**Product**
A six-wheel metal rover with a pan-tilt camera, for teaching robotics.

**Who needs it and why**
- Colleges and clubs want a rover that students can program, load with their own equipment and drive hard.

**Volume and cost**
- 2,000 a year.
- Works cost aim: US$240 without the host computer, with tooling written off over two years.

**Size and mass**
- Fits a store locker: 280 mm long, 260 mm wide, 280 mm high with the camera level.
- Under 3 kg without payload.

**Performance**
- Carries 4 kg on top; up to 0.5 kg of this may sit along each side.
- Carries a further 0.2 kg on the camera head.
- At least 1 m/s on the level; turns on the spot.
- Climbs a 20 degree ramp, 3 m long, fully loaded.
- Clears a 20 mm cable cover.
- Camera looks all the way round, 40 degrees down and 80 degrees up.
- 11.1 V supply; 45 minutes at 35 W.

**Environment**
- Classrooms and dry ground outdoors. No rain.

**Must fit**
- Host computer: 85 x 56 mm, M2.5 holes at 58 x 49 mm, 40 pins at 2.54 mm pitch.
- Charger: 12.6 V, 2 A, 5.5 x 2.1 mm plug.
- Head accessories: MIL-STD-1913 clamps.
- Side accessories: M4 slot nuts, 4 mm thick, for a 6 mm slot.
- Front sensors: M2.5 holes at 24 x 14 mm, and a camera board with M2 holes at 21 x 12.5 mm.

**Maker**
A robot-kit firm with its own assembly and electronics benches. Regular suppliers cover casting, moulding in plastic and rubber, machining, printing, stamping, sheet work, extrusion, springs, welding and finishing.

## Design

**Seven kilograms that must turn on the spot**

I size everything for the 3 kg mass limit plus 4 kg of payload: 7 kg, or 69 N. The 0.2 kg on the head changes this by only 3 %. Shared evenly, each of the six tyres carries 11.4 N.

Steered wheels would need pivots, links and extra servos, which the cost aim speaks against, so the rover steers by skidding. The corner wheels sit 86.2 mm fore and aft of the middle and 87.5 mm to each side, so in a turn their friction splits about equally between driving and scrubbing. With rubber at 0.8, each drives with 0.8 x 11.4 x 0.71 = 6.5 N. On a 40 mm radius that is 0.26 N m. The ramp needs 69 x sin 20° / 4 x 0.04 = 0.24 N m from each of four driven wheels.

Should all six be driven? Two more motors cost money, and they also take the battery's place. The body is 116 mm wide inside and a gearmotor with its encoder is 52 mm long, so a pair leaves 12 mm between them. Above the gearboxes only 16 mm remains under the cover, and a cell is 18.4 mm thick. The gaps between the gearboxes along each side would be 49 mm, too short for a three-cell holder 60 mm wide. So the corners drive and the middle wheels idle. The driven tyres then need a friction of tan 20° / (4/6) = 0.55 on the ramp, which dry ground gives.

I choose 37 mm gearmotors, 12 V, 30:1. At 310 rpm on 80 mm tyres they give 1.3 m/s. They are rated at 0.15 N m and reach 0.6 at peak, so full load on the ramp or in a turn is work for short spells. An empty rover at 3 kg needs 0.11 N m to turn, which is within the rating. If the load rests on two diagonal wheels, 34 N acts 23.5 mm beyond the gearbox's boss. That is 0.80 N m, which the side force of a turn can nearly double, to about 74 MPa in the 6 mm shaft. Doubled for the notch where its flat begins, that is about 150, under the 200 or so that plain carbon steel bears in endless turning, so I add no outer bearing and leave the wheel on the gearbox's own bushes.

Each coupling is turned from 12 mm hexagon bar in 7075, so the wheel's hexagon needs no milling. The idlers run on two 695 bearings, one each side of the tyre's middle, on a stub axle screwed into the wall. At 12,000 wheels a year, moulds pay for PA6 rims and rubber tyres. Both kinds of rim share one shell and differ only in the hub.

**A body without big tools**

A die-cast or moulded body this size would load 2,000 rovers a year with heavy tooling. Folded 5052 sheet, 2 mm throughout with one bend radius, needs no moulds or dies of its own. A tub carries motors, axles and battery. A cover rests on its walls and spreads into wings and guards over the wheels. The guards set the width at 230.4 mm; the tyres set the length at 252.4 mm.

The host computer can't go inside. Between the tied cells and the driver board there is about 14 mm, and the host's ports alone are 15.6 mm high. It stands on the cover instead, pins down into the driver board, with the payload deck over it as a roof.

The deck's sides slope out at 45 degrees and its legs turn back in, so their heels land 63 mm from the centre line, next to the tub's walls, and the cover hardly bends. With 40 N at mid-span, the moment is 40 x 126 / 4 = 1,260 N mm. A cut along the centre line leaves 79 mm of metal, so the stress is 24 MPa, against about 190 MPa at yield. With all of it at one edge, a leg takes 39 N at a lever of 11.7 mm on the 34 mm of metal beside the tops of its windows, or about 20 MPa. With the payload's centre even 50 mm above the deck, the whole stands about 140 mm high at its centre of mass and tips at about 32 degrees. If the payload's centre sits 50 mm fore or aft of the middle, the whole shifts by 29 mm and tips at about 22, so heavy loads must be centred better than that. The ramp has 20, so the deck needs a tray, open round the pan servo, that splits the load and holds its centre within 25 mm of the middle: (86.2 - 14) / 140 = 0.52, or 27 degrees.

Side accessories get extruded 6063 rails on the wings, closed by moulded ends. A folded plate under the deck's nose takes the front sensors. The lid under the host and the display window are acrylic, cut on a laser too and needing no paint.

**A head that shouldn't hang on a servo**

Two identical bus servos, 0.98 N m rated and 2.94 stalled, turn the head. For tilt, 0.2 kg at the far corner of the accessory rail, 63 mm from the axis, asks 0.12 N m. The head itself, about 0.15 kg with its centre less than 66 mm out, adds less than 0.10. That is well inside the rating.

Pan is a question of tipping rather than torque. A yoke bolted straight to the horn would put every knock into the servo's output bearing. I add a 51105 thrust bearing above the horn. A turned holder centres it, and a wave spring pushes it up against the yoke with 23 N, so nobody has to shim it. Tolerances can leave only 15 N, and without the servo's help the race, 16.75 mm in radius, then begins to open at 15 x 16.75 / 2 = 126 N mm, or 0.13 N m. With the head tilted down, an accessory at the rail's front corner gives 0.12, or 0.16 if its centre is 25 mm higher, and the head, if its centre is 25 mm forward, 0.04. That makes 0.20, so the spring must give at least 24 N at its weakest, and be tested.

The tilt servo sits between two plates inside a folded hood, and the yoke holds it by a driven horn and an idler horn. The yoke's arms bow rearward so that the head can look down; the hood would land on the right one at 46 degrees. These pieces are anodised rather than powder coated, because two facing coats of powder would fill most of the hood's 0.15 mm play.

**Power, and leads that follow the head**

Three 18650 cells in series give 11.1 V x 2.6 Ah = 28.9 Wh, or 49 minutes at 35 W; I rate it at 45. With every drive stalled the draw is 7.2 + 5.4 + 2.1 + 0.2 = 14.9 A, so I use 20 A cells and a protector that trips at 17 A. Each motor has its own bridge chip, limited at 1.9 A.

A slip ring for the endless pan that nobody asked for would cost more than loops of lead. Limits stored in the servo stop the pan at half a turn each way. The lamp's and the tilt servo's leads have 215 mm free behind the yoke, where full travel takes 180. The motor, supply and charger leads are long enough for the whole top to stand beside the tub.

**Putting it together, and opening it again**

Motors drop into the tub with their shafts passing down open slits. Wheels follow, then the battery module, then rubber strips to shut the slits. The finished head goes on the deck, and the deck on the cover, while the driver board still lies open for its plugs. The top then stands beside the tub for the last leads, is lowered, and takes four M3 screws from below.

**Against the brief**

- Size: met, 252.4 x 230.4 x 254.5 mm with the camera level. Tilting up, the hood reaches about 288 mm.
- Mass: not shown yet with brakes and tray. Without them it is about 2.6 kg by estimate, with cells and host, to be weighed. That is over the 2.25 kg of my own specification. Brakes, tray and wheel springs must share the 0.4 kg that is left.
- 4 kg on top: missed until a tray holds the load. Strength is met, at most about 24 MPa in deck and legs; wear of the gearboxes' bushes is to be tested. Under the head's sweep, tray and load together can be only some 35 mm tall. Over the deck alone that leaves (156 x 126 - 55 x 42) x 35 mm, or 0.61 litre, and 4 kg in it would be 6.6 kg a litre, not far below steel. So the tray must reach out past the deck, and its outline, bays and fastening have to be worked out.
- 0.5 kg a side: met. 4.9 N at 41.5 mm from the tub's wall, over the 68 mm between screws, is 4.5 MPa in the wing.
- 0.2 kg on the head: met for servo torque; the bearing preload is missed until its spring is stronger, and then to be tested.
- Speed: met at 11.1 V, 1.3 x 11.1 / 12 = 1.2 m/s. At 9 V it would be 0.97 m/s, just too slow, so the driver board's controller counts the battery as empty at 9.3 V, for 1.3 x 9.3 / 12 = 1.01 m/s. The run-time test ends there too, and must show that speed on loaded tyres, as their squash alone can use up the 1 % and the motors slow under load. If it falls short, the cut-off must rise, with larger cells to keep the run time.
- Turning and ramp at full load: within the motors' peak but above their rating, so heating over 3 m of ramp is to be tested. Its crest is missed: the front wheels lift there, so the rear two need 0.47 N m each, and at 9.3 V they stall at 0.6 x 9.3 / 12 = 0.465. With the payload 25 mm forward they carry (140 x tan 20° - 14) / 86.2 = 43 % and need a friction of 0.85. The idle middle wheels must be sprung, with about 15 mm of travel, to keep all four driven ones down, and the grip then tested.
- 20 mm cable cover: 25 mm unladen; to be tested with loaded tyres, and with the middle wheels standing on the cover.
- View: met, 180 degrees each way, 45 down and 90 up, with one degree to spare before the hood lands.
- Supply: met, 11.1 V. Run time: 49 minutes at 35 W by calculation with new cells, only 9 % over the target, and the charge that the cells still hold at 9.3 V comes off that, so to be tested.
- Dry use: met indoors. Motors and servos are unsealed, so dust outdoors is to be tested.
- Interfaces: met for host, charger, slot nuts and sensors. The head's rail is 21.2 mm wide, as in the standard; at 21.0 mm, adjustable clamps would take up the missing 0.2, but fixed ones might sit loose. Fixed ones are still to be tested.
- Cost: not costed. Idle middle wheels, skid steering, untooled sheet and shared rim shells serve it; brakes, tray, radio stop and wheel springs will add to it, so the sum must be done before release.

I accept one weak spot: there is no battery hatch, so changing cells means lifting the top. Others stay open. The middle tyres pass 1.7 mm under the wings, where grit can jam, so the wings must be raised, with the rails on them, by more than the 15 mm that the springing needs. The rail ends' screws hold in threads cut in 2 mm sheet and take only 0.15 N m, so they need a stronger fixing.

The worst is the stop, and I count a safe one as missed: there are no brakes, and the power button, the only stop, lets 7 kg roll away when pressed on the ramp. Each driven wheel needs a brake that closes without power, holds over 69 x sin 20° / 2 x 0.04 = 0.47 N m, since the lower pair may have to hold alone, and slips before the rover tips; its room, mass, power and cost are still to be worked out. A hand-held radio stop must cut the drives as well; its receiver, and how that reaches the main switch, have to be worked out too.

The model that follows has no brakes, tray, radio stop or sprung middle wheels yet, and release waits for all four and for the stronger pan spring, the raised wings and the stronger rail ends.

design.py (build123d, millimetres) builds the pieces and their assembly, and ends with product, the parts list, where each made piece names the folder of its shop programs. Its other words: bodies: what moves as one, the first standing still; joins: how the copies of a body hold; joints: a tree, each at 0 in the pose drawn; rolls: how it runs on the floor; cables: drawn only; order: each copy with the way it comes from, and how far; show: about six seconds of the product at work; along: threaded on before the wire is fixed; carries: the load of its use; yearly: how many are made in a year; spec: the ratings, loads, sizes and flows of such a product; drives: what moves each axis; tools: tool points with their payload; tolerances: datums, sizes and fits that matter, by piece. Part 1 of 3:

FILE: design.py
"""Six-wheel, four-wheel-drive rover with a pan-tilt camera. The nose points to -x; the left side is -y."""

import functools
from math import cos, radians, sin, sqrt, tan

from build123d import *


# Sheet: one thickness and one inside radius throughout
SHEET, BEND_R = 2, 2
M2_CLEAR, M25_CLEAR, M3_CLEAR, M4_CLEAR = 2.4, 2.9, 3.4, 4.5
M2_SINK, M3_SINK = 4.5, 6.75
CLINCH_HOLE, STUD_HOLE = {3: 4.2, 4: 5.4, 5: 6.4}, 3  # self-clinching nuts, standoffs and flush studs


def setback(angle):
    """From the sharp outer corner of a bend to where its radius begins."""
    return (BEND_R + SHEET) * tan(radians(angle / 2))


# Axles
AXLE_X, AXLE_Z, TRACK = 86.2, 40, 175

# Tub and cover
FLOOR_Z, COVER_Z, BODY_Y = 25, 83.7, 60
UNDER_Z = COVER_Z - SHEET
SLOPE, SLOPE_X, NOSE_X = 45, 93.8, 121.6
TIP_X = NOSE_X + (BEND_R + SHEET) * (sqrt(2) - 1)
TIP_Z = COVER_Z - (TIP_X - SLOPE_X)
RETURN_Y, RETURN_LENGTH, RETURN_RELIEF = 57.5, 23.5, (74, 8.5)
END_SCREW_Y, END_SCREW_DOWN = 45, 18
KEEL_X = TIP_X + SHEET * sqrt(2) - (TIP_Z - FLOOR_Z)
WALL_END = [(108, 29), (119.5, 41.5), (119.5, 54.8), (92.6, UNDER_Z)]  # x, z
SHAFT_SLIT = 6.3  # a motor's shaft drops in here; the gearbox and a rubber strip above it then shut the wall
WING_X, GUARD_Y = 80.7, 115.2
WING_EDGE = [(75.5, 76.8), (75.5, 91), (WING_X, 96.5)]
GUARD_OUTLINE = [(-82.5, 77.5), (-101.6, 77.5), (-107, 72.5), (-107, 54), (-86, 34), (101, 34), (107, 40), (107, 55), (96, 68.5)]  # x, z
GUARD_SLOT = [(-75, 64.5), (-68.5, 57), (-48.7, 57), (-44.5, 61), (-20, 61), (-23, 64.5)]
VENT_X, VENT_Z, VENT_HIGH, VENT_LEAN, VENT_WEB = -19.7, 64.5, 3.5, 3, 3.3
VENT_WIDTHS = (5, 4.5, 4, 3.5, 3, 2.8)
STRAP_SLOTS = [(x, y) for x in (-36, 36) for y in (-75.5, 75.5)]
SPARE_HOLES = [(x, y) for x in (-64, 64) for y in (-68, 68)]

# Side rails: 10 x 20 profile with a 6 mm slot for M4 slot nuts
RAIL_Y, RAIL_LENGTH, RAIL_WIDE, RAIL_HIGH = 101.5, 143, 20, 10
RAIL_SCREWS_X, RAIL_FLOOR = (-21.2, 47), 2.4  # slot nuts 4 thick slide over the button heads on the slot's floor
RAIL_SLOT = [(0, RAIL_FLOOR - 0.5), (1, RAIL_FLOOR), (3.4, RAIL_FLOOR), (3.4, 3.9), (6, 6.4), (6, 8.4), (3.1, 8.4), (3.1, 9.5), (3.6, RAIL_HIGH)]
RAIL_VOID = [(4.5, 1.1), (8.9, 1.1), (8.9, 5.9), (7.1, 5.9), (4.5, 3.4)]
END_SCREW_X, END_FLOOR, END_TONGUE = 6, 3, (2, 5.8, 6.5)  # tapped in the wing, as the tyre leaves no room for a nut: tighten to 0.15 N m

# Panel, lid and display on the cover
PANEL_X, BUTTON_Y, JACK_Y, ANTENNA_Y, PLUGS_Y = 50.5, 0, 15.5, 31, (-17.5, -31)
BUTTON_HOLE, JACK_HOLE, SMA_HOLE, PLUG_HOLE = 12.3, 8.3, 6.7, 6.5
BUTTON_FLATS = 11.2  # keep the button from turning
LID_X, LID_WIDE, LID_LENGTH, LID_Y = -12, 65, 92, 3.5
DUCT_X, DUCT_WIDE, DUCT_LENGTH = 37, 6, 26
WINDOW_X, WINDOW_WIDE, WINDOW_LENGTH, WINDOW_SCREW_Y = 76.3, 20, 52.5, 20
INLAY_GAP = 0.25
CARRIER_SCREWS = [(x, y) for x in (-63, 63) for y in (-35, 35)]

# Boards. The host has the Raspberry Pi pattern: M2.5 at 58 x 49, 40 pins at 2.54
PCB, BOARD_CORNER = 1.6, 3
HOST_X, HOST_HOLES, HOST_POST = 0.5, (58, 49), 18
PIN_PITCH, HEADER_Y, SPARE_HEADER_Y, HEADER_HIGH = 2.54, 24.5, 30.7, 14
LID_WASHER = 0.5  # keeps the standoffs, at 0.1 N m, under 10 MPa on the acrylic lid
HOST_Z = COVER_Z + LID_WASHER + HOST_POST
COOLER_PINS, FAN_SOCKET = [(-22, 15), (22, -15)], (-34.5, 24)
DRIVER_SIZE, DRIVER_Y, DRIVER_POST, BRIDGE_Y = (65, 84), -7.5, 8, -35
DRIVER_Z = UNDER_Z - SHEET - DRIVER_POST
MOTOR_SOCKETS = {name: (16 * (k - 1.5), -45.5) for k, name in enumerate(("rear left", "rear right", "front right", "front left"))}
DRIVER_SOCKETS = {**MOTOR_SOCKETS, "supply": (15, -16.8), "button": (1.2, -4), "pan": (-28, -15.6), "tilt": (-21.8, -15.6), "lamp": (-29, -4.5), "spare lamp": (-23, -4.5),
                  "audio": (-29, 17.8), "display": (-1, 18.5), "radio": (21.5, 11)}
BATTERY_SIZE, BATTERY_Y, BATTERY_Z = (94, 82), 10, FLOOR_Z + 8
BATTERY_SCREWS = [(x, y) for x in (-43, 43) for y in (-26, 26)]
BATTERY_SOCKETS = {"output": (-41, 41), "charger": (42.5, 44)}
CELL_D, CELL_LENGTH, CELL_PITCH, HOLDER_FLOOR = 18.4, 65, 19.4, 1.5
CELL_TAG_X, CELL_TAG_HOLE = 36, 1.8
CELL_TIES_X, CELL_TIE_Y, CELL_TIE_HOLE = (-20, 20), 31, 4
AUDIO_SIZE, AUDIO_POST = (62, 42), 10
AUDIO_SOCKETS = {"host": (27.5, 0), "camera": (-27.5, -7), "lidar": (-27.5, 4.5), "fan": (27.5, -8), "supply": (-24.5, 15.5), "left": (0, -17.5), "right": (0, 17.5)}

# Deck
DECK_Z, DECK_FRONT, DECK_REAR, DECK_FLAT_Y, DECK_Y = 132.4, -85.5, 70.7, 63, 80
DECK_SLOPE, LEG_SLOPE = 45, 60
KNEE = 180 - DECK_SLOPE - LEG_SLOPE
KNEE_Y = DECK_Y + 1
KNEE_Z = DECK_Z - (KNEE_Y - DECK_FLAT_Y) * tan(radians(DECK_SLOPE))
HEEL_Y = KNEE_Y - (KNEE_Z - COVER_Z) / tan(radians(LEG_SLOPE))
SIDE_FRONT, SIDE_REAR, SIDE_HOLES_Y = -78.3, 66.7, 70.5
SIDE_NOTCH = [(-79, 64.2), (-73.3, 67.7), (-73.3, 70.5), (SIDE_FRONT, 75)]
SIDE_SLOTS, SIDE_HOLES_X = [(-29.5, -12.6), (-10.4, 6.6), (8.8, 26.2)], (-53, -30.8, 27.2)
FOOT_FRONT, FOOT_REAR, FOOT_Y, FOOT_SCREW_Y = -62, 60, 47.5, 53
FEET = [(FOOT_FRONT, -36), (36, FOOT_REAR)]
CROSS_SLOTS_X, CROSS_SLOT_WIDE, CROSS_SLOT_Y = (-46.3, 55), 3, (47.4, 65.3)
REAR_SLOT_X, REAR_SLOT_WIDE, REAR_SLOT_Y = 63.7, 5.7, (37.6, 69.5)
WIDE_ROW_Y, SLOT_WIDE, DECK_HOLE = 43, 4.3, 3.2  # with the holes: 58 x 86 and 58 x 49 for host boards
DECK_SLOTS = [(-6.8, 10, WIDE_ROW_Y), (31.6, 48.8, WIDE_ROW_Y), (-6.8, 16, HEADER_Y), (26, 39.5, HEADER_Y)]
DECK_HOLES = [(-37.2, WIDE_ROW_Y), (20.8, WIDE_ROW_Y), (-8, WIDE_ROW_Y), (50, WIDE_ROW_Y), (-8, HEADER_Y), (50, HEADER_Y), (-48.5, 23.4), (65, 17)]
LIDAR_HOLE, LIDAR_HOLES = 2.7, [(-70, 21.5), (-27, 21.5)]  # M2.5
LIDAR_X, LIDAR_SIZE, CABLE_SLOT_X, CABLE_SLOT_WIDE = -40.1, 38.8, 65, 3
TAB_X, SENSOR_X, SENSOR_WIDE, SENSOR_HIGH = -60.7, -79.5, 120.9, 35.6
PORTS_Y, PORTS_Z = 28, 103  # straight network and USB plugs pass under the sensor plate
SPEAKER_EARS_X, SPEAKER_EAR = (-38.7, 35), 3
TIE_WIDE, TIE_THICK, TIE_LOOP = 3.6, 1.2, 3.2  # cable ties of 180 N
TIE_POST, TIE_THREAD = 5.5, 4.6  # tie holders that screw on to a stud
TIE_DROP = TIE_POST + TIE_THICK + TIE_LOOP / 2
DECK_TIES, LAMP_Y = [(57, 0.7), (57.5, -34)], 3

# Wheels, about their own axis: z outward from the middle of the tyre
TYRE_R, TYRE_WIDE, TREAD, TYRE_WALL, TREAD_COUNT = 40, 42.5, 1.3, 1.1, 10
BEAD_R, BEAD_Z, RING_R, RING_Z, RIM_WALL = 25.5, 18.5, 28, 20.3, 1.1
RING_BORE_R, SPOKES, RING_STUDS, FLANGE_DRAFT = 20.5, 6, 12, 0.2
SILL_R, SILL_Z = (18.9, 20.5), 13.7  # a flat step behind the dish, so that the outer edge of each window ends in a land
HEX_AF, HUB_Z, HUB_WEB = 12, 1, 3  # 12 mm wheel hexagon
WALL_Z = BODY_Y - TRACK / 2
# Lugs: place round the tyre in degrees, half outline and half pocket (along, across)
CENTRE_LUGS = [(0, [(6.5, 0), (6.5, 5), (2, 10), (-4, 10), (-7.5, 7.5), (-5, 4.5), (-5, 0)], [(1, 0), (1, 5), (-1.2, 5), (-1.2, 0)]),
               (17.5, [(4, 0), (4, 5), (2, 6.4), (3, 8), (0, 10.7), (-2.2, 9), (-0.5, 7.3), (-2.5, 6.5), (-4.8, 5.5), (-3.6, 3), (-3.6, 0)],
                [(0.8, 0), (0.8, 2.7), (-2, 4.6), (-2, 0)])]
SHOULDER_LUGS = [(-8, [(3.4, 23), (4.8, 16), (3.5, 13), (0.5, 11.5), (-4.8, 11.5), (-4.8, 16), (-3.4, 23)], [(2, 19.3), (2, 16), (-1.5, 16), (-1.5, 19.3)]),
                 (10.5, [(3.2, 23), (4.6, 16), (4.6, 12), (2, 10.8), (-1.5, 12.6), (-1.5, 14.4), (-4.6, 14.4), (-3.2, 23)], [(1.8, 18.5), (1.8, 16), (-0.2, 16), (-0.2, 18.5)])]
TREAD_PHASE = {"front left": 12, "middle left": 0, "rear left": 3, "front right": -9, "middle right": 0, "rear right": 12}

# Gearmotor: 37 mm gearbox, M3 on a 31 mm circle, 6 mm D-shaft 7 off centre
GEARBOX_D, GEARBOX_LENGTH, CAN_D, CAN_LENGTH, SHAFT_OFFSET = 37, 22, 33, 22, 7
BOSS_D, BOSS_LENGTH, SHAFT_D, SHAFT_LENGTH, SHAFT_FLAT = 12, 6, 6, 15, 2.5
GEARBOX_HOLES = [(15.5 * cos(radians(a)), SHAFT_OFFSET + 15.5 * sin(radians(a))) for a in range(0, 360, 60)]
MOTOR_HOLES, MOTOR_HOLE = GEARBOX_HOLES[:4], 4  # the other two lie too near the tub's bend
MOTOR_Z, GEARBOX_TOP = WALL_Z - SHEET, AXLE_Z + SHAFT_OFFSET + GEARBOX_D / 2
ENCODER_Z = -GEARBOX_LENGTH - CAN_LENGTH
MOTOR_SOCKET = (0, SHAFT_OFFSET + 17.5, ENCODER_Z - 4.8)
COUPLING_LENGTH, COUPLING_D, COUPLING_NECK, COUPLING_BORE, SET_SCREW_Z = 24, 11.5, 2.3, 15, 7

# Idler: two 695 bearings on a stub axle
JOURNAL_D, BEARING_D, BEARING_WIDE, SPACER_LENGTH, SPACER_D = 5, 13, 4, 5, 7.2
BEARINGS_Z = (-8, -8 + BEARING_WIDE + SPACER_LENGTH)
STUB_AF, STUB_HEX, STUB_STUD, STUB_THREAD = 10, 4, 5, 9
STUB_RELIEF_D, STUB_RELIEF = 3.8, 1.2
STUB_SHOULDER = BEARINGS_Z[0] - WALL_Z
STUB_JOURNAL = 2 * BEARING_WIDE + SPACER_LENGTH + 3

# Bus servo, about its output: z out of the face on the horn's side, x along the case
SERVO_NOSE, SERVO_TAIL, SERVO_WIDE, SERVO_THICK = 10.1, 35.1, 24.7, 30
SERVO_HOLES = [(x, y) for x in (8.3, 29) for y in (-10.25, 10.25)]
HORN_D, HORN_THICK, HORN_CIRCLE, HORN_Z, HORN_SPAN = 19.2, 3.5, 14, 2.5, 37
SERVO_SOCKET_X, SERVO_SOCKETS_Y = 14.5, (-4.7, 4.7)

# Pan
PAN_X, PAN_SQUARE, PAN_PLATE_Y, PAN_PLATE_REAR = 8.5, 34, 21, 42.5
PAN_TOP_Z = DECK_Z + SHEET + SERVO_THICK
THRUST_BORE, THRUST_D, THRUST_HIGH = 25, 42, 11  # 51105
# A wave spring of 39 N/mm presses the bearing up against the yoke with 23 N (15 to 31 over the stack's tolerance), so the race stays shut up to 0.25 N m
WAVE_BORE, WAVE_THICK, WAVES, WAVE_FREE, WAVE_FITTED = 34, 0.4, 3, 1.4, 0.8
YOKE_Z = PAN_TOP_Z + SHEET + WAVE_FITTED + THRUST_HIGH
HOLDER_HIGH, HOLDER_NECK, HOLDER_LEAD = YOKE_Z - PAN_TOP_Z - HORN_Z, 24.4, (7, 8)
HOLDER_SEAT = THRUST_BORE - 0.03  # slides into the shaft washer, with retaining compound that sets once the yoke is on
HEAD_PILOT, HOLDER_BORE = 5.6, 4  # holder and yoke arms are centred by the heads of the servos' spline screws
YOKE_HOLE, SPIGOT_D, SPIGOT_HIGH = 7, 6.8, 1.8
GROMMET_X, BUS_SLIT, FOOT_PLATE_REAR = PAN_X + 37.6, 2.2, 34

# Tilt and head: u rearward and w upward from the tilt axis
YOKE_PLAY = 0.4  # the head goes into the yoke with this play; the screws then draw out the idler horn, which floats along its pin
YOKE_SPAN = HORN_SPAN + YOKE_PLAY
TILT_Z, HEAD_Y = 215.5, YOKE_SPAN / 2 - HORN_Z - SERVO_THICK / 2
YOKE_ROOT, YOKE_BASE, YOKE_EYE_R = 10, 18, 10.6
YOKE_BACK, YOKE_FRONT = [(YOKE_ROOT, -33), (21, -22), (21, -6)], [(2.7, -16.7), (-YOKE_ROOT, -29.8)]  # the hood lands on this edge 46 degrees down, with the lens still clear
HOOD_W, HOOD_FLAT, HOOD_FRONT, HOOD_REAR, SHOULDER_REAR, SHOULDER = 31, 21.4, -66, 13.5, 10, 45
HOOD_PLAY = 0.15  # a side, over servo plates and camera plate; the screws draw the walls in
HOOD_Y = SERVO_THICK / 2 + 2 * SHEET + HOOD_PLAY
HOOD_SIDE_W = HOOD_W - (HOOD_Y - HOOD_FLAT / 2)
HOOD_SIDE_ENDS, HEAD_BOTTOM = (-61.5, 4), -13.5
HOOD_SIDE = [(-12, 4.7), (-12, HEAD_BOTTOM), (-50, HEAD_BOTTOM), (-59, -4), (-59, 16)]
PLATE_SCREWS, FACE_SCREWS = [(-30, 16), (-7.5, 16)], [(-39.5, -6), (-39.5, 14)]
FACE_U, LENS_W, LENS_D, LAMP_W, CAMERA_HOLES = -47.5, 3.5, 14, 19.5, 21
PIC_U, PIC_LENGTH, PIC_HIGH, PIC_PITCH, PIC_SLOT, PIC_DEPTH = -20.9, 57, 8, 10, 5.25, 3  # 21.2 mm accessory rail, with the slots of MIL-STD-1913
PIC_SECTION = [(7.85, 0), (7.85, 2.2), (10.6, 4.95), (10.6, 5.3), (7.9, PIC_HIGH)]
PIC_SCREWS, PIC_SPOT, PIC_SEAT = 40, 9, 2.7  # the button heads lie under the slots' floor
HEAD_TIE_U, HEAD_TIE_W = PIC_U + PIC_SCREWS / 2, HOOD_W - SHEET - 2  # on the end of the rail's rear screw, under its nut

UP = (Align.CENTER, Align.CENTER, Align.MIN)
DOWN = (Align.CENTER, Align.CENTER, Align.MAX)


def both(points):
    """A half outline, closed by its mirror image in the first axis."""
    return [*points, *[(a, -b) for a, b in reversed(points) if b]]


def either(points):
    """A half outline, closed by its mirror image in the second axis."""
    return [*points, *[(-a, b) for a, b in reversed(points) if a]]


def outline(points, corner=0):
    """A closed outline with all its corners rounded, as a face."""
    twice_area = sum(a * d - b * c for (a, b), (c, d) in zip(points, [*points[1:], points[0]]))
    face = Face(Wire.make_polygon(points if twice_area > 0 else points[::-1]))
    return face.fillet_2d(corner, face.vertices()) if corner else face


def fold(face, middle, heading, spans, angle):
    """Adds a bend to the edge of a sheet that lies on the plane face, and gives the plane of the flange beyond it: x along the bend, y outward."""
    edge = face.location * Pos(*middle) * Rot(Z=heading - 90)
    pivot = SHEET + BEND_R if angle > 0 else -BEND_R
    hinge = Plane(edge * Pos(Z=pivot))
    for a, b in spans:
        section = edge * Face(Wire.make_polygon([(a, 0, 0), (b, 0, 0), (b, 0, SHEET), (a, 0, SHEET)]))
        revolve(section, Axis(hinge.origin, hinge.x_dir * (1 if angle > 0 else -1)), abs(angle))
    return Plane(hinge.location * Rot(X=angle) * Pos(Z=-pivot))


def turned(points):
    """A section of (radius, z), ready to revolve about Z."""
    return Plane.XZ * outline(points)


def flatted(d, across):
    """A circle with two flats."""
    with BuildSketch() as section:
        Circle(d / 2)
        Rectangle(across, 2 * d, mode=Mode.INTERSECT)
    return section.sketch


def square(a, b):
    return [(x, y) for x in (-a / 2, a / 2) for y in (-b / 2, b / 2)]


HORN_HOLES = square(HORN_CIRCLE / sqrt(2), HORN_CIRCLE / sqrt(2))
HOLDER_HOLES = [(M3_CLEAR, HORN_HOLES), (5, [(8, 0), (0, 8), (-8, 0), (0, -8)])]
HOST_SCREWS = [(HOST_X + x, y) for x, y in square(*HOST_HOLES)]
PAN_SCREWS = [(PAN_X + x, y) for x, y in square(PAN_SQUARE, PAN_SQUARE)]
CELL_TAGS = [(x, k * CELL_PITCH) for x in (-CELL_TAG_X, CELL_TAG_X) for k in (-1, 0, 1)]
FOOT_SCREWS = [((a + b) / 2, y) for a, b in FEET for y in (-FOOT_SCREW_Y, FOOT_SCREW_Y)]
RAIL_SCREWS = [(x, y) for x in RAIL_SCREWS_X for y in (-RAIL_Y, RAIL_Y)]
RAIL_END_SCREWS = square(RAIL_LENGTH + 2 * END_SCREW_X, 2 * RAIL_Y)


# ---------------------------------------------------------------- body

def make_tub():
    floor_x, floor_y, foot = KEEL_X - setback(SLOPE), BODY_Y - setback(90), FLOOR_Z + setback(90)
    ramp = (TIP_X - KEEL_X + SHEET / sqrt(2)) * sqrt(2) - setback(SLOPE)
    with BuildPart() as tub:
        with BuildSketch():
            Rectangle(2 * floor_x, 2 * floor_y)
            with Locations(BATTERY_SCREWS):
                Circle(CLINCH_HOLE[3] / 2, mode=Mode.SUBTRACT)
        extrude(amount=SHEET)
        for heading in (90, -90):
            wall = fold(Plane.XY, (0, floor_y * sin(radians(heading))), heading, [(-floor_x + 2, floor_x - 2)], 90)
            with BuildSketch(wall):
                add(outline(either([(x, z - foot) for x, z in WALL_END])))
                with Locations((0, AXLE_Z - foot)):
                    Circle(CLINCH_HOLE[5] / 2, mode=Mode.SUBTRACT)
                    with Locations((-AXLE_X, 0), (AXLE_X, 0)):
                        Circle(BOSS_D / 2 + 0.15, mode=Mode.SUBTRACT)
                        Rectangle(SHAFT_SLIT, COVER_Z, align=(Align.CENTER, Align.MIN), mode=Mode.SUBTRACT)
            extrude(amount=SHEET)
            with Locations(wall), Locations([Pos(way * AXLE_X + x, AXLE_Z - foot + y) * Rot(X=180) for way in (-1, 1) for x, y in MOTOR_HOLES]):
                CounterSinkHole(MOTOR_HOLE / 2, M3_SINK / 2, SHEET, counter_sink_angle=90)
        for heading in (0, 180):
            end = fold(Plane.XY, (floor_x * cos(radians(heading)), 0), heading, [(-floor_y + 2, floor_y - 2)], SLOPE)
            with BuildSketch(end):
                Rectangle(2 * floor_y - 4, ramp - END_SCREW_DOWN + 5.5, align=(Align.CENTER, Align.MIN))
                with Locations([(y, ramp - END_SCREW_DOWN + 4) for y in (-END_SCREW_Y, END_SCREW_Y)]):
                    SlotCenterToCenter(9, 3.6, rotation=90, mode=Mode.SUBTRACT)
            extrude(amount=SHEET)
    return tub.part


def make_cover():
    top_x, wing_y, brow = SLOPE_X - setback(SLOPE), GUARD_Y - setback(90), COVER_Z - setback(90)
    slope_length = (TIP_X - SLOPE_X) * sqrt(2) - setback(SLOPE) - setback(90)
    with BuildPart() as cover:
        with BuildSketch():
            add(outline(both(either([(top_x, BODY_Y), *WING_EDGE, (WING_X, wing_y)]))))
            with Locations((LID_X, LID_Y)):
                RectangleRounded(LID_LENGTH, LID_WIDE, 3, mode=Mode.SUBTRACT)
            with Locations((DUCT_X - 2, 0)):
                RectangleRounded(DUCT_WIDE + 4, DUCT_LENGTH, 2, mode=Mode.SUBTRACT)
            with Locations((WINDOW_X, 0)):
                RectangleRounded(WINDOW_WIDE + 2 * INLAY_GAP, WINDOW_LENGTH + 2 * INLAY_GAP, 2 + INLAY_GAP, mode=Mode.SUBTRACT)
            with Locations(STRAP_SLOTS):
                SlotOverall(16, 3, mode=Mode.SUBTRACT)
            with Locations(FOOT_SCREWS):
                SlotCenterToCenter(2, 3.6, rotation=90, mode=Mode.SUBTRACT)
            with Locations((PANEL_X, BUTTON_Y)):
                add(flatted(BUTTON_HOLE, BUTTON_FLATS + 0.3), mode=Mode.SUBTRACT)
            for d, places in ((JACK_HOLE, [(PANEL_X, JACK_Y)]), (SMA_HOLE, [(PANEL_X, ANTENNA_Y)]), (PLUG_HOLE, [(PANEL_X, y) for y in PLUGS_Y]),
                              (M3_CLEAR, CARRIER_SCREWS), (M4_CLEAR, SPARE_HOLES), (CLINCH_HOLE[3], RAIL_SCREWS), (3, RAIL_END_SCREWS)):
                with Locations(places):
                    Circle(d / 2, mode=Mode.SUBTRACT)
        extrude(amount=SHEET)
        for side in (1, -1):
            guard = fold(Plane.XY, (0, side * wing_y), side * 90, [(-WING_X, WING_X)], -90)
            flat = lambda points: outline([(side * x, brow - z) for x, z in points])
            with BuildSketch(guard):
                add(flat([(-WING_X, brow), *GUARD_OUTLINE, (WING_X, brow)]))
                add(flat(GUARD_SLOT), mode=Mode.SUBTRACT)
                x, low = VENT_X, VENT_Z - VENT_HIGH
                for wide in VENT_WIDTHS:
                    add(flat([(x, VENT_Z), (x + VENT_LEAN, low), (x + VENT_LEAN + wide, low), (x + wide, VENT_Z)]), mode=Mode.SUBTRACT)
                    x += wide + VENT_WEB
            extrude(amount=SHEET)
            slope = fold(Plane.XY, (side * top_x, 0), 90 - side * 90, [(-BODY_Y, BODY_Y)], -SLOPE)
            with BuildSketch(slope):
                Rectangle(2 * BODY_Y, slope_length, align=(Align.CENTER, Align.MIN))
            extrude(amount=SHEET)
            lip = fold(slope, (0, slope_length), 90, [(-RETURN_Y, RETURN_Y)], -90)
            with BuildSketch(lip):
                Rectangle(2 * RETURN_Y, RETURN_LENGTH - setback(90), align=(Align.CENTER, Align.MIN))
                with Locations((0, RETURN_LENGTH - setback(90))):
                    RectangleRounded(RETURN_RELIEF[0], 2 * RETURN_RELIEF[1], 3, mode=Mode.SUBTRACT)
                with Locations([(y, END_SCREW_DOWN - setback(90)) for y in (-END_SCREW_Y, END_SCREW_Y)]):
                    Circle(CLINCH_HOLE[3] / 2, mode=Mode.SUBTRACT)
            extrude(amount=SHEET)
    return cover.part


def header_opening():
    with BuildSketch() as opening:
        with Locations((HOST_X, (HEADER_Y + SPARE_HEADER_Y) / 2)):
            RectangleRounded(20 * PIN_PITCH + 0.8, SPARE_HEADER_Y - HEADER_Y + 2 * PIN_PITCH + 1, 0.5)
    return opening.sketch


def make_carrier():
    with BuildPart() as carrier:
        with BuildSketch():
            add(outline(both([(87, 26), (71, 41), (-68.5, 41)]), 3))
            add(header_opening(), mode=Mode.SUBTRACT)
            with Locations((HOST_X, -9)):
                RectangleRounded(50, 53, 4, mode=Mode.SUBTRACT)
            with Locations((-45.5, 0)):
                RectangleRounded(25, 72, 4, mode=Mode.SUBTRACT)
            with Locations((-63, 0)):
                RectangleRounded(14, 58, 2, mode=Mode.SUBTRACT)
            with Locations((PANEL_X, 0.5)):
                SlotOverall(75, 17, rotation=90, mode=Mode.SUBTRACT)
            with Locations((DUCT_X - DUCT_WIDE / 2, 0)):
                RectangleRounded(32, 58, 3, align=(Align.MIN, Align.CENTER), mode=Mode.SUBTRACT)
            with Locations((WINDOW_X, 0)):
                RectangleRounded(14, 33.5, 1, mode=Mode.SUBTRACT)
            for d, places in ((CLINCH_HOLE[3], CARRIER_SCREWS), (M25_CLEAR, HOST_SCREWS), (M2_CLEAR, [(WINDOW_X, -WINDOW_SCREW_Y), (WINDOW_X, WINDOW_SCREW_Y)])):
                with Locations(places):
                    Circle(d / 2, mode=Mode.SUBTRACT)
        extrude(amount=SHEET)
    return carrier.part


def make_lid():
    with BuildPart() as lid:
        with BuildSketch():
            with Locations((LID_X, LID_Y)):
                RectangleRounded(LID_LENGTH - 2 * INLAY_GAP, LID_WIDE - 2 * INLAY_GAP, 3 - INLAY_GAP)
            add(header_opening(), mode=Mode.SUBTRACT)
            with Locations(HOST_SCREWS):
                Circle(M25_CLEAR / 2, mode=Mode.SUBTRACT)
        extrude(amount=SHEET)
    return lid.part


def make_window():
    with BuildPart() as window:
        with BuildSketch():
            RectangleRounded(WINDOW_WIDE, WINDOW_LENGTH, 2)
        extrude(amount=SHEET)
        with Locations((0, -WINDOW_SCREW_Y, SHEET), (0, WINDOW_SCREW_Y, SHEET)):
            CounterSinkHole(M2_CLEAR / 2, M2_SINK / 2, counter_sink_angle=90)
    return window.part


def rail_section():
    half = RAIL_WIDE / 2
    with BuildSketch() as section:
        add(outline(either([*RAIL_SLOT, (half - 0.5, RAIL_HIGH), (half, RAIL_HIGH - 0.5), (half, 0.5), (half - 0.5, 0)])))
        for side in (1, -1):
            add(outline([(side * y, z) for y, z in RAIL_VOID]), mode=Mode.SUBTRACT)
    return section.sketch


def make_side_rail():
    with BuildPart() as rail:
        extrude(Plane.YZ * rail_section(), amount=RAIL_LENGTH / 2, both=True)
        with Locations([(x, 0, RAIL_HIGH) for x in RAIL_SCREWS_X]):
            Hole(M3_CLEAR / 2)
    return rail.part


def make_rail_end():
    reach, half = WING_X - RAIL_LENGTH / 2, RAIL_WIDE / 2
    length, wide, under = END_TONGUE
    with BuildPart() as end:
        extrude(outline(both([(reach, 4.8), (3.5, half), (0, half)])), amount=RAIL_HIGH, taper=0.6)
        with BuildSketch(Plane.XZ):
            add(outline([(2, RAIL_HIGH), (reach + 1, END_FLOOR), (reach + 1, RAIL_HIGH)]))
        extrude(amount=half, both=True, mode=Mode.SUBTRACT)
        with BuildSketch(Plane.XY.offset(under)):
            Rectangle(2 * length, wide)
        extrude(amount=RAIL_HIGH - under)
        with BuildSketch(Plane.XY.offset(END_FLOOR)) as pockets:
            with Locations((END_SCREW_X + 3, 0)):
                SlotCenterToCenter(6, 6.2)
            for side in (1, -1):
                add(outline([(1.8, side * 4.7), (6.6, side * 4.7), (3, side * 8.2), (1.8, side * 8.2)], 0.4))
        for pocket in pockets.faces():
            extrude(Plane.XY.offset(END_FLOOR) * pocket, amount=RAIL_HIGH, taper=-1, mode=Mode.SUBTRACT)
        with Locations((END_SCREW_X, 0, END_FLOOR)):
            Hole(M3_CLEAR / 2)
    return end.part


# ---------------------------------------------------------------- deck

def make_deck():
    flat_y = DECK_FLAT_Y - setback(DECK_SLOPE)
    down = lambda y: (y - DECK_FLAT_Y) / cos(radians(DECK_SLOPE)) - setback(DECK_SLOPE)
    side_length = down(KNEE_Y) - setback(KNEE)
    leg_length = (KNEE_Z - COVER_Z) / sin(radians(LEG_SLOPE)) - setback(KNEE) - setback(LEG_SLOPE)
    heel = HEEL_Y - setback(LEG_SLOPE)
    crossing = [*[(x, CROSS_SLOT_WIDE, CROSS_SLOT_Y) for x in CROSS_SLOTS_X], (REAR_SLOT_X, REAR_SLOT_WIDE, REAR_SLOT_Y)]
    stops = [SIDE_NOTCH[0][0], *[x + way * wide / 2 for x, wide, _ in crossing for way in (-1, 1)], DECK_REAR]
    with BuildPart() as deck:
        with BuildSketch():
            add(outline([(DECK_FRONT, 0), (DECK_REAR, 0), (DECK_REAR, flat_y), (stops[0], flat_y), (DECK_FRONT, 55)]))
            for x, wide, (near, _) in crossing:
                with Locations((x, near)):
                    RectangleRounded(wide, 40, min(wide / 2 - 0.1, 2), align=(Align.CENTER, Align.MIN), mode=Mode.SUBTRACT)
            for a, b, y in DECK_SLOTS:
                with Locations(((a + b) / 2, y)):
                    SlotOverall(b - a, SLOT_WIDE, mode=Mode.SUBTRACT)
            for d, places in ((DECK_HOLE, DECK_HOLES), (LIDAR_HOLE, LIDAR_HOLES), (STUD_HOLE, [(TAB_X, WIDE_ROW_Y)]), (M3_CLEAR, PAN_SCREWS[1::2]), (12, [(PANEL_X, JACK_Y)])):
                with Locations(places):
                    Circle(d / 2, mode=Mode.SUBTRACT)
            with Locations((REAR_SLOT_X, 28.6)):
                RectangleRounded(REAR_SLOT_WIDE, 6.3, 2.4, mode=Mode.SUBTRACT)
            with Locations((CABLE_SLOT_X, 0)):
                SlotOverall(24, CABLE_SLOT_WIDE, rotation=90, mode=Mode.SUBTRACT)
            with Locations((LIDAR_X, 0)):
                RectangleRounded(LIDAR_SIZE, LIDAR_SIZE, 6, mode=Mode.SUBTRACT)
                with Locations((-LIDAR_SIZE / 2, 0)):
                    RectangleRounded(3.2, 8, 1.4, mode=Mode.SUBTRACT)
            with Locations((PAN_X + SERVO_SOCKET_X, 0)):
                RectangleRounded(9, 22, 2, mode=Mode.SUBTRACT)
            with Locations((GROMMET_X, 0)):  # the bus wires slide in through the slit, so their plugs needn't pass the grommet
                Circle(PLUG_HOLE / 2, mode=Mode.SUBTRACT)
                Rectangle(GROMMET_X - PAN_X - SERVO_SOCKET_X, BUS_SLIT, align=(Align.MAX, Align.CENTER), mode=Mode.SUBTRACT)
        extrude(amount=SHEET)
        side = fold(Plane.XY, (0, flat_y), 90, list(zip(stops[::2], stops[1::2])), -DECK_SLOPE)
        with BuildSketch(side):
            add(outline([(stops[0], 0), (DECK_REAR, 0), (DECK_REAR, down(70)), (SIDE_REAR, down(73.5)), (SIDE_REAR, side_length), (SIDE_FRONT, side_length),
                         *[(x, down(y)) for x, y in SIDE_NOTCH[:0:-1]]]))
            for x, wide, (_, far) in crossing:
                with Locations((x, down(far))):
                    RectangleRounded(wide, 40, min(wide / 2 - 0.1, 2), align=(Align.CENTER, Align.MAX), mode=Mode.SUBTRACT)
            with Locations((0, down(SIDE_HOLES_Y))):
                for a, b in SIDE_SLOTS:
                    with Locations(((a + b) / 2, 0)):
                        SlotOverall(b - a, SLOT_WIDE, mode=Mode.SUBTRACT)
                for d, row in ((DECK_HOLE, SIDE_HOLES_X), (STUD_HOLE, SPEAKER_EARS_X)):
                    with Locations([(x, 0) for x in row]):
                        Circle(d / 2, mode=Mode.SUBTRACT)
        extrude(amount=SHEET)
        leg = fold(side, (0, side_length), 90, [(SIDE_FRONT, SIDE_REAR)], -KNEE)
        with BuildSketch(leg):
            add(outline([(SIDE_FRONT, 0), (SIDE_REAR, 0), (FOOT_REAR, leg_length / 2), (FOOT_REAR, leg_length), (FOOT_FRONT, leg_length)]))
            with Locations((2, leg_length / 2)), GridLocations(38, 0, 3, 1):
                RectangleRounded(34, 20, 4, mode=Mode.SUBTRACT)
        extrude(amount=SHEET)
        foot = fold(leg, (0, leg_length), 90, FEET, -LEG_SLOPE)
        with BuildSketch(foot):
            for a, b in FEET:
                add(outline([(a, 0), (b, 0), (b, heel - FOOT_Y), (a, heel - FOOT_Y)]))
            with Locations([(x, heel - y) for x, y in FOOT_SCREWS if y > 0]):
                Circle(CLINCH_HOLE[3] / 2, mode=Mode.SUBTRACT)
        extrude(amount=SHEET)
        mirror(about=Plane.XZ)
        with Locations([(x, y, SHEET) for x, y in DECK_TIES]):
            Hole(STUD_HOLE / 2, SHEET)
    return deck.part


def make_sensor_plate():
    half, low, high, tab = SENSOR_WIDE / 2, -SENSOR_HIGH, -setback(90), TAB_X - SENSOR_X - setback(90)
    middle, ports = -17, PORTS_Z - DECK_Z + SHEET
    with BuildPart() as plate:
        with BuildSketch():
            add(outline(either([(4, middle - 6), (7.5, middle), (12.5, middle), (12.5, middle + 6), (7, middle + 6), (7, high),
                                (half - 9, high), (half, high - 9), (half, low + 9), (half - 9, low), (PORTS_Y + 4, low), (PORTS_Y, ports)])))
            for side in (1, -1):
                with Locations((side * 42, middle)):
                    Circle(5.25, mode=Mode.SUBTRACT)
                    SlotOverall(21.5, 4.5, mode=Mode.SUBTRACT)
                with Locations((side * 35, middle)), GridLocations(24, 14, 2, 2):
                    Circle(M25_CLEAR / 2, mode=Mode.SUBTRACT)
                with Locations((side * 10.5, middle - 3.25), (side * 10.5, middle + 9.25)):
                    Circle(M2_CLEAR / 2, mode=Mode.SUBTRACT)
        extrude(amount=SHEET)
        tabs = fold(Plane.XY, (0, high), 90, [(x - 5, x + 5) for x in (-WIDE_ROW_Y, WIDE_ROW_Y)], 90)
        with BuildSketch(tabs):
            with Locations((-WIDE_ROW_Y, tab), (WIDE_ROW_Y, tab)):
                Circle(5)
                Rectangle(10, tab, align=(Align.CENTER, Align.MAX))
                Circle(M3_CLEAR / 2, mode=Mode.SUBTRACT)
        extrude(amount=SHEET)
    return plate.part


# ---------------------------------------------------------------- wheels

@functools.cache
def tyre_room():
    """The section of the air inside the tyre, out to the axis."""
    crown, bead = TYRE_R - TREAD - TYRE_WALL, BEAD_Z - 2.8
    with BuildSketch(Plane.XZ) as room:
        with BuildLine():
            arc = ThreePointArc((crown - 1.3, -14.7), (crown, 0), (crown - 1.3, 14.7))
            for side, end in ((-1, 0), (1, 1)):
                TangentArc(arc @ end, (31, side * (RING_Z - TYRE_WALL)), tangent=(arc % end) * side)
                Polyline((31, side * (RING_Z - TYRE_WALL)), (BEAD_R, side * bead), (0, side * bead))
            Line((0, -bead), (0, bead))
        make_face()
    return room.sketch


@functools.cache
def tyre_skin():
    """The tyre as a solid, before it is hollowed."""
    half, crown = TYRE_WIDE / 2, TYRE_R - TREAD
    with BuildSketch(Plane.XZ) as band:
        with BuildLine():
            arc = ThreePointArc((TYRE_R - 1.5, -15.5), (TYRE_R, 0), (TYRE_R - 1.5, 15.5))
            for side, end in ((-1, 0), (1, 1)):
                TangentArc(arc @ end, (32, side * half), tangent=(arc % end) * side)
                Polyline((32, side * half), (31.2, side * half), (30, side * (half - 2)))
            Line((30, 2 - half), (30, half - 2))
        make_face()
    ring = Solid.revolve(band.sketch.face(), 360, Axis.Z)
    lugs = []
    for turn, shape, pocket in [*[(a, both(s), both(p)) for a, s, p in CENTRE_LUGS],
                                *[(a, [(u, v * side) for u, v in s], [(u, v * side) for u, v in p]) for a, s, p in SHOULDER_LUGS for side in (1, -1)]]:
        with BuildPart() as lug:
            with BuildSketch(Plane(Rot(Z=turn) * Plane.XZ.offset(-TYRE_R - 1).location)):
                add(outline(shape))
                add(outline(pocket), mode=Mode.SUBTRACT)
            extrude(amount=13)
            add(ring, mode=Mode.INTERSECT)
        lugs.append(lug.part)
    with BuildPart() as skin:
        with BuildSketch(Plane.XZ):
            with BuildLine():
                arc = ThreePointArc((crown - 1.4, -15), (crown, 0), (crown - 1.4, 15))
                for side, end in ((-1, 0), (1, 1)):
                    TangentArc(arc @ end, (31, side * RING_Z), tangent=(arc % end) * side)
                    Polyline((31, side * RING_Z), (RING_R + 0.7, side * RING_Z), (RING_R + 0.2, side * (RING_Z - 0.5)), (RING_R + 0.2, side * BEAD_Z), (0, side * BEAD_Z))
                Line((0, -BEAD_Z), (0, BEAD_Z))
            make_face()
        revolve(axis=Axis.Z)
        with PolarLocations(0, TREAD_COUNT):
            add(lugs)
    return skin.part


@functools.cache
def make_tyre():
    with BuildPart() as tyre:
        add(tyre_skin())
        revolve(tyre_room().face(), Axis.Z, mode=Mode.SUBTRACT)
        Cylinder(BEAD_R, TYRE_WIDE, mode=Mode.SUBTRACT)
    return tyre.part


DISH_BACK = [(9, HUB_Z), *[(r, SILL_Z) for r in SILL_R], (RING_BORE_R + 1.4, BEAD_Z - 0.4)]
RIM_INSIDE = [*DISH_BACK, (BEAD_R - RIM_WALL - 0.3, BEAD_Z - 0.4), (BEAD_R - RIM_WALL + 0.1, -RING_Z + 0.5)]


def rim_shell():
    """Barrel, bead flanges, studded ring and the dish with its six windows, which both kinds of rim share."""
    with BuildPart() as shell:
        revolve(turned([(0, HUB_Z), *RIM_INSIDE, (BEAD_R + 1, -RING_Z + 0.5), (BEAD_R + 1, -BEAD_Z - FLANGE_DRAFT), (BEAD_R, -BEAD_Z), (BEAD_R, BEAD_Z),
                        (RING_R, BEAD_Z + FLANGE_DRAFT), (RING_R - 0.05, RING_Z), (RING_BORE_R + 0.3, RING_Z), (RING_BORE_R, BEAD_Z), (8.4, HUB_Z + HUB_WEB), (0, HUB_Z + HUB_WEB)]), Axis.Z)
        with BuildSketch(Plane.XY.offset(HUB_Z)) as windows:
            Circle(RING_BORE_R - 1.6)
            Circle(11, mode=Mode.SUBTRACT)
            with PolarLocations(RING_BORE_R / 2, SPOKES):
                Rectangle(RING_BORE_R, 5.4, mode=Mode.SUBTRACT)
            fillet(windows.vertices(), 1.2)
        for window in windows.faces():
            extrude(Plane.XY.offset(HUB_Z) * window, amount=RING_Z, taper=-3, mode=Mode.SUBTRACT)
        with Locations((0, 0, RING_Z)), PolarLocations((RING_R + RING_BORE_R) / 2, RING_STUDS):
            Cone(1.3, 1.1, 0.5, align=UP)
    return shell.part


def make_drive_rim():
    with BuildPart() as rim:
        add(rim_shell())
        revolve(turned([(0, HUB_Z), (0, HUB_Z - 5), (8.6, HUB_Z - 5), (9, HUB_Z)]), Axis.Z)
        with BuildSketch(Plane.XY.offset(HUB_Z)):
            RegularPolygon(HEX_AF / 2 + 0.08, 6, major_radius=False)
        extrude(amount=-5, taper=-0.6, mode=Mode.SUBTRACT)
        Cylinder(M4_CLEAR / 2, TYRE_WIDE, mode=Mode.SUBTRACT)
    return rim.part


IDLER_TOP = BEARINGS_Z[1] + BEARING_WIDE
SEAT_R = BEARING_D / 2 - 0.04  # the press fit only centres the rim: its collar between the two bearings holds it
COLLAR_Z = BEARINGS_Z[0] + BEARING_WIDE + 0.2  # narrower than the spacer, so the nut never loads the balls
IDLER_BORE = [(SEAT_R + 0.4, BEARINGS_Z[0]), (SEAT_R, BEARINGS_Z[0] + 0.4), (SEAT_R, COLLAR_Z), (5.6, COLLAR_Z),
              (5.5, BEARINGS_Z[1]), (SEAT_R, BEARINGS_Z[1]), (SEAT_R, IDLER_TOP - 0.4), (SEAT_R + 0.4, IDLER_TOP)]


def make_idler_rim():
    with BuildPart() as rim:
        add(rim_shell())
        revolve(turned([(0, BEARINGS_Z[0]), (8.6, BEARINGS_Z[0]), (9, HUB_Z), (9.1, IDLER_TOP), (0, IDLER_TOP)]), Axis.Z)
        revolve(turned([(0, BEARINGS_Z[0]), *IDLER_BORE, (0, IDLER_TOP)]), Axis.Z, mode=Mode.SUBTRACT)
    return rim.part


def make_coupling():
    r, neck, corner = COUPLING_D / 2, COUPLING_NECK, HEX_AF / sqrt(3)
    with BuildPart() as coupling:
        with BuildSketch():
            RegularPolygon(HEX_AF / 2, 6, major_radius=False)
        extrude(amount=COUPLING_LENGTH)
        revolve(turned([(0, 0), (r - 0.3, 0), (r, 0.3), (r, neck), (corner + 0.1, neck + corner + 0.1 - r), (corner + 0.1, COUPLING_LENGTH - corner - 0.1 + r),
                        (r, COUPLING_LENGTH), (0, COUPLING_LENGTH)]), Axis.Z, mode=Mode.INTERSECT)
        revolve(turned([(0, 0), (SHAFT_D / 2 + 0.3, 0), (SHAFT_D / 2, 0.3), (SHAFT_D / 2, COUPLING_BORE + 0.6), (2, COUPLING_BORE + 1.2), (2, COUPLING_LENGTH), (0, COUPLING_LENGTH)]),
                Axis.Z, mode=Mode.SUBTRACT)
        with Locations(Plane.XZ.offset(-HEX_AF / 2) * Pos(0, SET_SCREW_Z)):
            Cylinder(1.5, HEX_AF / 2, align=UP, mode=Mode.SUBTRACT)
    return coupling.part


def make_stub_axle():
    """Screws from outside into a clinch nut of the wall, until its hexagon seats."""
    corner, end = STUB_AF / sqrt(3) + 0.1, STUB_SHOULDER + STUB_JOURNAL + STUB_THREAD
    journal, shank, relief = JOURNAL_D / 2, SPACER_D / 2, STUB_RELIEF_D / 2
    with BuildPart() as axle:
        revolve(turned([(0, -STUB_STUD), (journal - 0.5, -STUB_STUD), (journal, 0.5 - STUB_STUD), (journal, -STUB_RELIEF), (relief, -STUB_RELIEF), (relief, 0),
                        (corner, 0), (corner, STUB_HEX), (shank, STUB_HEX + corner - shank), (shank, STUB_SHOULDER),
                        (journal, STUB_SHOULDER), (journal, end - 0.5), (journal - 0.5, end), (0, end)]), Axis.Z)
        with BuildSketch():
            RegularPolygon(STUB_AF / 2, 6, major_radius=False)
        extrude(amount=end, both=True, mode=Mode.INTERSECT)
    return axle.part


def make_spacer():
    with BuildPart() as spacer:
        Cylinder(SPACER_D / 2, SPACER_LENGTH, align=UP)
        Cylinder(JOURNAL_D / 2 + 0.1, SPACER_LENGTH, align=UP, mode=Mode.SUBTRACT)
    return spacer.part


# ---------------------------------------------------------------- pan and tilt

def servo_opening(end):
    """Room in a plate for the servo's raised label and its two plugs."""
    return outline(both([(end, 7), (25.5, 7), (25.5, 9.5), (12, 9.5)]), 1)


def pan_servo_plate(rear, opening_end):
    with BuildPart() as plate:
        with BuildSketch():
            add(outline(both([*rear, (-PAN_PLATE_Y, PAN_PLATE_Y)]), 4))
            Circle(HORN_D / 2 + 0.4, mode=Mode.SUBTRACT)
            add(servo_opening(opening_end), mode=Mode.SUBTRACT)
            with Locations(square(PAN_SQUARE, PAN_SQUARE)):
                Circle(M3_CLEAR / 2, mode=Mode.SUBTRACT)
        extrude(amount=SHEET)
        with Locations([(x, y, SHEET) for x, y in SERVO_HOLES]):
            CounterSinkHole(M2_CLEAR / 2, M2_SINK / 2, counter_sink_angle=90)
    return plate.part


def make_pan_plate():
    with BuildPart() as plate:
        add(pan_servo_plate([(PAN_PLATE_REAR, 10), (PAN_PLATE_REAR - 10, PAN_PLATE_Y)], SERVO_TAIL + 0.4))
        for d, x, y in ((M3_CLEAR, 31.4, 16.8), (2, 33.5, 10.25)):
            with Locations((x, -y), (x, y)):
                Hole(d / 2)
    return plate.part


def make_pan_foot_plate():  # open to the rear, round the grommet
    with BuildPart() as plate:
        add(pan_servo_plate([(FOOT_PLATE_REAR, PAN_PLATE_Y)], FOOT_PLATE_REAR + 2))
    return plate.part


def make_bearing_holder():
    neck, seat, pilot, spigot, top = HOLDER_NECK / 2, HOLDER_SEAT / 2, HEAD_PILOT / 2, SPIGOT_D / 2, HOLDER_HIGH + SPIGOT_HIGH
    with BuildPart() as holder:
        revolve(turned([(0, HOLDER_BORE + pilot * tan(radians(20))), (pilot, HOLDER_BORE), (pilot, 0.4), (pilot + 0.4, 0), (neck, 0), (neck, HOLDER_LEAD[0]), (seat, HOLDER_LEAD[1]),
                        (seat, HOLDER_HIGH), (spigot, HOLDER_HIGH), (spigot, top - 0.4), (spigot - 0.4, top), (0, top)]), Axis.Z)
        for d, places in HOLDER_HOLES:
            with Locations(places):
                Hole(d / 2)
    return holder.part


def make_yoke():
    base_y, rise = YOKE_SPAN / 2 - BEND_R, TILT_Z - YOKE_Z - setback(90)
    eye = YOKE_EYE_R / sqrt(2)
    with BuildPart() as yoke:
        with BuildSketch():
            add(outline(both(either([(YOKE_BASE, 8), (YOKE_ROOT, base_y)]))))
            Circle(YOKE_HOLE / 2, mode=Mode.SUBTRACT)
            with Locations(HORN_HOLES):
                Circle(M3_CLEAR / 2, mode=Mode.SUBTRACT)
        extrude(amount=SHEET)
        arm = fold(Plane.XY, (0, base_y), 90, [(-YOKE_ROOT, YOKE_ROOT)], 90)
        with BuildSketch(arm):
            with Locations((0, rise)):
                add(outline([(-YOKE_ROOT, -rise), (YOKE_ROOT, -rise), *YOKE_BACK, (eye, eye), (-eye, -eye), *YOKE_FRONT]))
                Circle(YOKE_EYE_R)
                Circle(HEAD_PILOT / 2 + 0.05, mode=Mode.SUBTRACT)
                with Locations(HORN_HOLES):
                    Circle(M3_CLEAR / 2, mode=Mode.SUBTRACT)
        extrude(amount=SHEET)
        mirror(about=Plane.XZ)
    return yoke.part


def make_left_servo_plate():
    """Lies as on the servo, seen from the left: x rearward, y up."""
    with BuildPart() as plate:
        with BuildSketch():
            add(outline([(-SERVO_TAIL, HEAD_BOTTOM), (-4, HEAD_BOTTOM), (-4, 20), (-SERVO_TAIL, 20)], 1))
            Circle(HORN_D / 2 + 0.4, mode=Mode.SUBTRACT)
            add(Rot(Z=180) * servo_opening(32.5), mode=Mode.SUBTRACT)
            with Locations((-SERVO_SOCKET_X - 0.5, 10)):
                RectangleRounded(6, 12, 1, mode=Mode.SUBTRACT)
            with Locations(PLATE_SCREWS):
                Circle(1, mode=Mode.SUBTRACT)
        extrude(amount=SHEET)
        with Locations([(-x, y, SHEET) for x, y in SERVO_HOLES]):
            CounterSinkHole(M2_CLEAR / 2, M2_SINK / 2, counter_sink_angle=90)
    return plate.part


def make_right_servo_plate():
    with BuildPart() as plate:
        mirror(make_left_servo_plate(), about=Plane.YZ)
    return plate.part

def make_hood():
    flat_y, brow = HOOD_FLAT / 2 - setback(SHOULDER), HOOD_SIDE_W - setback(SHOULDER)
    shoulder_length = (HOOD_Y - HOOD_FLAT / 2) * sqrt(2) - 2 * setback(SHOULDER)
    front, rear = HOOD_SIDE_ENDS
    with BuildPart() as hood:
        with BuildSketch():
            add(outline([(HOOD_FRONT, 0), (HOOD_REAR, 0), (HOOD_REAR, flat_y - 3.5), (SHOULDER_REAR, flat_y), (HOOD_FRONT, flat_y)]))
        extrude(amount=SHEET)
        shoulder = fold(Plane.XY, (0, flat_y), 90, [(HOOD_FRONT, SHOULDER_REAR)], -SHOULDER)
        with BuildSketch(shoulder):
            add(outline([(HOOD_FRONT, 0), (SHOULDER_REAR, 0), (SHOULDER_REAR, shoulder_length - 3), (rear, shoulder_length), (front, shoulder_length), (HOOD_FRONT, shoulder_length - 4.5)]))
        extrude(amount=SHEET)
        side = fold(shoulder, (0, shoulder_length), 90, [HOOD_SIDE_ENDS], -SHOULDER)
        with BuildSketch(side):
            add(outline([(front, 0), (rear, 0), *[(u, brow - w) for u, w in HOOD_SIDE]]))
            with Locations((-52, brow - 5.5)), GridLocations(0, 5.3, 1, 4):
                SlotOverall(8, 2, rotation=-40, mode=Mode.SUBTRACT)
        extrude(amount=SHEET)
        with Locations(side), Locations([(u, brow - w, SHEET) for u, w in PLATE_SCREWS + FACE_SCREWS]):
            CounterSinkHole(M2_CLEAR / 2, M2_SINK / 2, SHEET, counter_sink_angle=90)
        mirror(about=Plane.XZ)
        with Locations((PIC_U, 0, SHEET)), GridLocations(PIC_SCREWS, 0, 2, 1):
            Hole(CLINCH_HOLE[4] / 2, SHEET)
    return hood.part


def make_camera_plate():
    """The face lies in XY with y up; the legs point rearward along +z."""
    half, low, high = SERVO_THICK / 2 - BEND_R, -12, 19
    leg = -SERVO_TAIL - 0.4 - FACE_U - setback(90)
    with BuildPart() as plate:
        with BuildSketch():
            add(outline(either([(half, low), (half, high + 3.5), (half - 5.5, high + 9)])))
            with Locations((0, LAMP_W)):
                Circle(3.1, mode=Mode.SUBTRACT)
            with Locations((0, LENS_W)):
                Circle(LENS_D / 2 + 0.4, mode=Mode.SUBTRACT)
                with Locations(square(CAMERA_HOLES, CAMERA_HOLES)):
                    Circle(M2_CLEAR / 2, mode=Mode.SUBTRACT)
        extrude(amount=SHEET)
        for side in (1, -1):
            wing = fold(Plane.XY, (side * half, 0), 90 - side * 90, [sorted((-side * low, -side * high))], 90)
            with BuildSketch(wing):
                with Locations((-side * (low + high) / 2, leg / 2)):
                    Rectangle(high - low, leg)
                with Locations([(-side * w, u - FACE_U - setback(90)) for u, w in FACE_SCREWS]):
                    Circle(1, mode=Mode.SUBTRACT)
            extrude(amount=SHEET)
    return plate.part


def make_accessory_rail():
    with BuildPart() as rail:
        extrude(Plane.YZ * outline(either(PIC_SECTION)), amount=PIC_LENGTH / 2, both=True)
        with Locations((0, 0, PIC_HIGH)):
            with GridLocations(PIC_PITCH, 0, 5, 1):
                Box(PIC_SLOT, 30, PIC_DEPTH, align=DOWN, mode=Mode.SUBTRACT)
            with GridLocations(PIC_SCREWS, 0, 2, 1):
                CounterBoreHole(M4_CLEAR / 2, PIC_SPOT / 2, PIC_HIGH - PIC_SEAT)
    return rail.part


# ---------------------------------------------------------------- boards

def bare_board(size, middle, holes, d):
    with BuildPart() as board:
        with BuildSketch():
            with Locations(middle):
                RectangleRounded(*size, BOARD_CORNER)
            with Locations(holes):
                Circle(d / 2, mode=Mode.SUBTRACT)
        extrude(amount=PCB)
    return board.part


def make_driver_board():
    return bare_board(DRIVER_SIZE, (0, DRIVER_Y), square(*HOST_HOLES), 2.7)


def make_battery_board():
    with BuildPart() as board:
        add(bare_board(BATTERY_SIZE, (0, BATTERY_Y), BATTERY_SCREWS, 3.2))
        with Locations(CELL_TAGS):
            Hole(CELL_TAG_HOLE / 2)
        with Locations([(x, CELL_TIE_Y) for x in CELL_TIES_X]):
            Hole(CELL_TIE_HOLE / 2)
    return board.part


def make_audio_board():
    return bare_board(AUDIO_SIZE, (0, 0), square(PAN_SQUARE, PAN_SQUARE), 3.2)


# ---------------------------------------------------------------- bought units

def make_gearmotor():
    with BuildPart() as motor:
        with Locations((0, SHAFT_OFFSET)):
            Cylinder(GEARBOX_D / 2, GEARBOX_LENGTH, align=DOWN)
            with Locations((0, 0, -GEARBOX_LENGTH)):
                Cylinder(CAN_D / 2, CAN_LENGTH, align=DOWN)
        chamfer(motor.edges().filter_by(GeomType.CIRCLE).filter_by(lambda e: e.radius > CAN_D / 2 + 1), 0.5)
        Cylinder(BOSS_D / 2, BOSS_LENGTH, align=UP)
        with Locations((0, 0, BOSS_LENGTH)):
            Hole(SHAFT_D / 2 + 0.02, BOSS_LENGTH + 12)
        with Locations(GEARBOX_HOLES):
            Cylinder(1.5, 5.5, align=DOWN, mode=Mode.SUBTRACT)
    return motor.part


def make_motor_shaft():
    tip = BOSS_LENGTH + SHAFT_LENGTH
    with BuildPart() as shaft:
        revolve(turned([(0, -11.9), (SHAFT_D / 2 - 0.01, -11.9), (SHAFT_D / 2 - 0.01, tip - 0.4), (SHAFT_D / 2 - 0.4, tip), (0, tip)]), Axis.Z)
        with Locations((0, SHAFT_FLAT, tip)):
            Box(SHAFT_D, 1, 12, align=(Align.CENTER, Align.MIN, Align.MAX), mode=Mode.SUBTRACT)
    return shaft.part


def make_encoder():  # the magnet wheel turns with the rotor, but is drawn fast to the board
    """Round board with magnet wheel, two Hall sensors and a six-way PH socket."""
    with BuildPart() as encoder:
        with Locations((0, SHAFT_OFFSET, ENCODER_Z)):
            Cylinder(CAN_D / 2, PCB, align=DOWN)
            Cylinder(2, 8, align=DOWN)
            with Locations((0, 0, -4)):
                Cylinder(7, 3.5, align=DOWN)
            with PolarLocations(9, 2, 225, 180):
                Box(1.5, 4, 7, align=DOWN)
        with Locations(MOTOR_SOCKET):
            Box(14, 7.6, 6.4, align=(Align.CENTER, Align.MAX, Align.CENTER))
            Box(12, 5, 3.4, align=(Align.CENTER, Align.MAX, Align.CENTER), mode=Mode.SUBTRACT)
    return encoder.part


def make_plug(wide, thick, length):
    """A crimp housing; it goes in along -z."""
    with BuildPart() as plug:
        Box(wide, thick, length, align=UP)
    return plug.part


def make_servo():
    with BuildPart() as case:
        with BuildSketch():
            with Locations(((SERVO_TAIL - SERVO_NOSE) / 2, 0)):
                RectangleRounded(SERVO_NOSE + SERVO_TAIL, SERVO_WIDE, 2)
        extrude(amount=-SERVO_THICK)
        for z in (-8, -21):  # seams of the three-part case
            with BuildSketch(Plane.XY.offset(z)):
                with Locations(((SERVO_TAIL - SERVO_NOSE) / 2, 0)):
                    Rectangle(60, 30)
                    RectangleRounded(SERVO_NOSE + SERVO_TAIL - 0.6, SERVO_WIDE - 0.6, 1.7, mode=Mode.SUBTRACT)
            extrude(amount=0.3, mode=Mode.SUBTRACT)
        with Locations((25, 0, -SERVO_THICK / 2)):
            Box(14, 13, SERVO_THICK + 3)
        with Locations([(SERVO_SOCKET_X, y, -SERVO_THICK) for y in SERVO_SOCKETS_Y]):
            Box(3.9, 8.8, 8, align=UP, mode=Mode.SUBTRACT)
        Cylinder(HORN_D / 2 + 0.15, HORN_THICK - HORN_Z + 0.5, align=DOWN, mode=Mode.SUBTRACT)
        Cylinder(3.02, SERVO_THICK, align=DOWN, mode=Mode.SUBTRACT)
        for z, way in ((0, DOWN), (-SERVO_THICK, UP)):
            with Locations([(x, y, z) for x, y in SERVO_HOLES]):
                Cylinder(1, 5, align=way, mode=Mode.SUBTRACT)
    return case.part
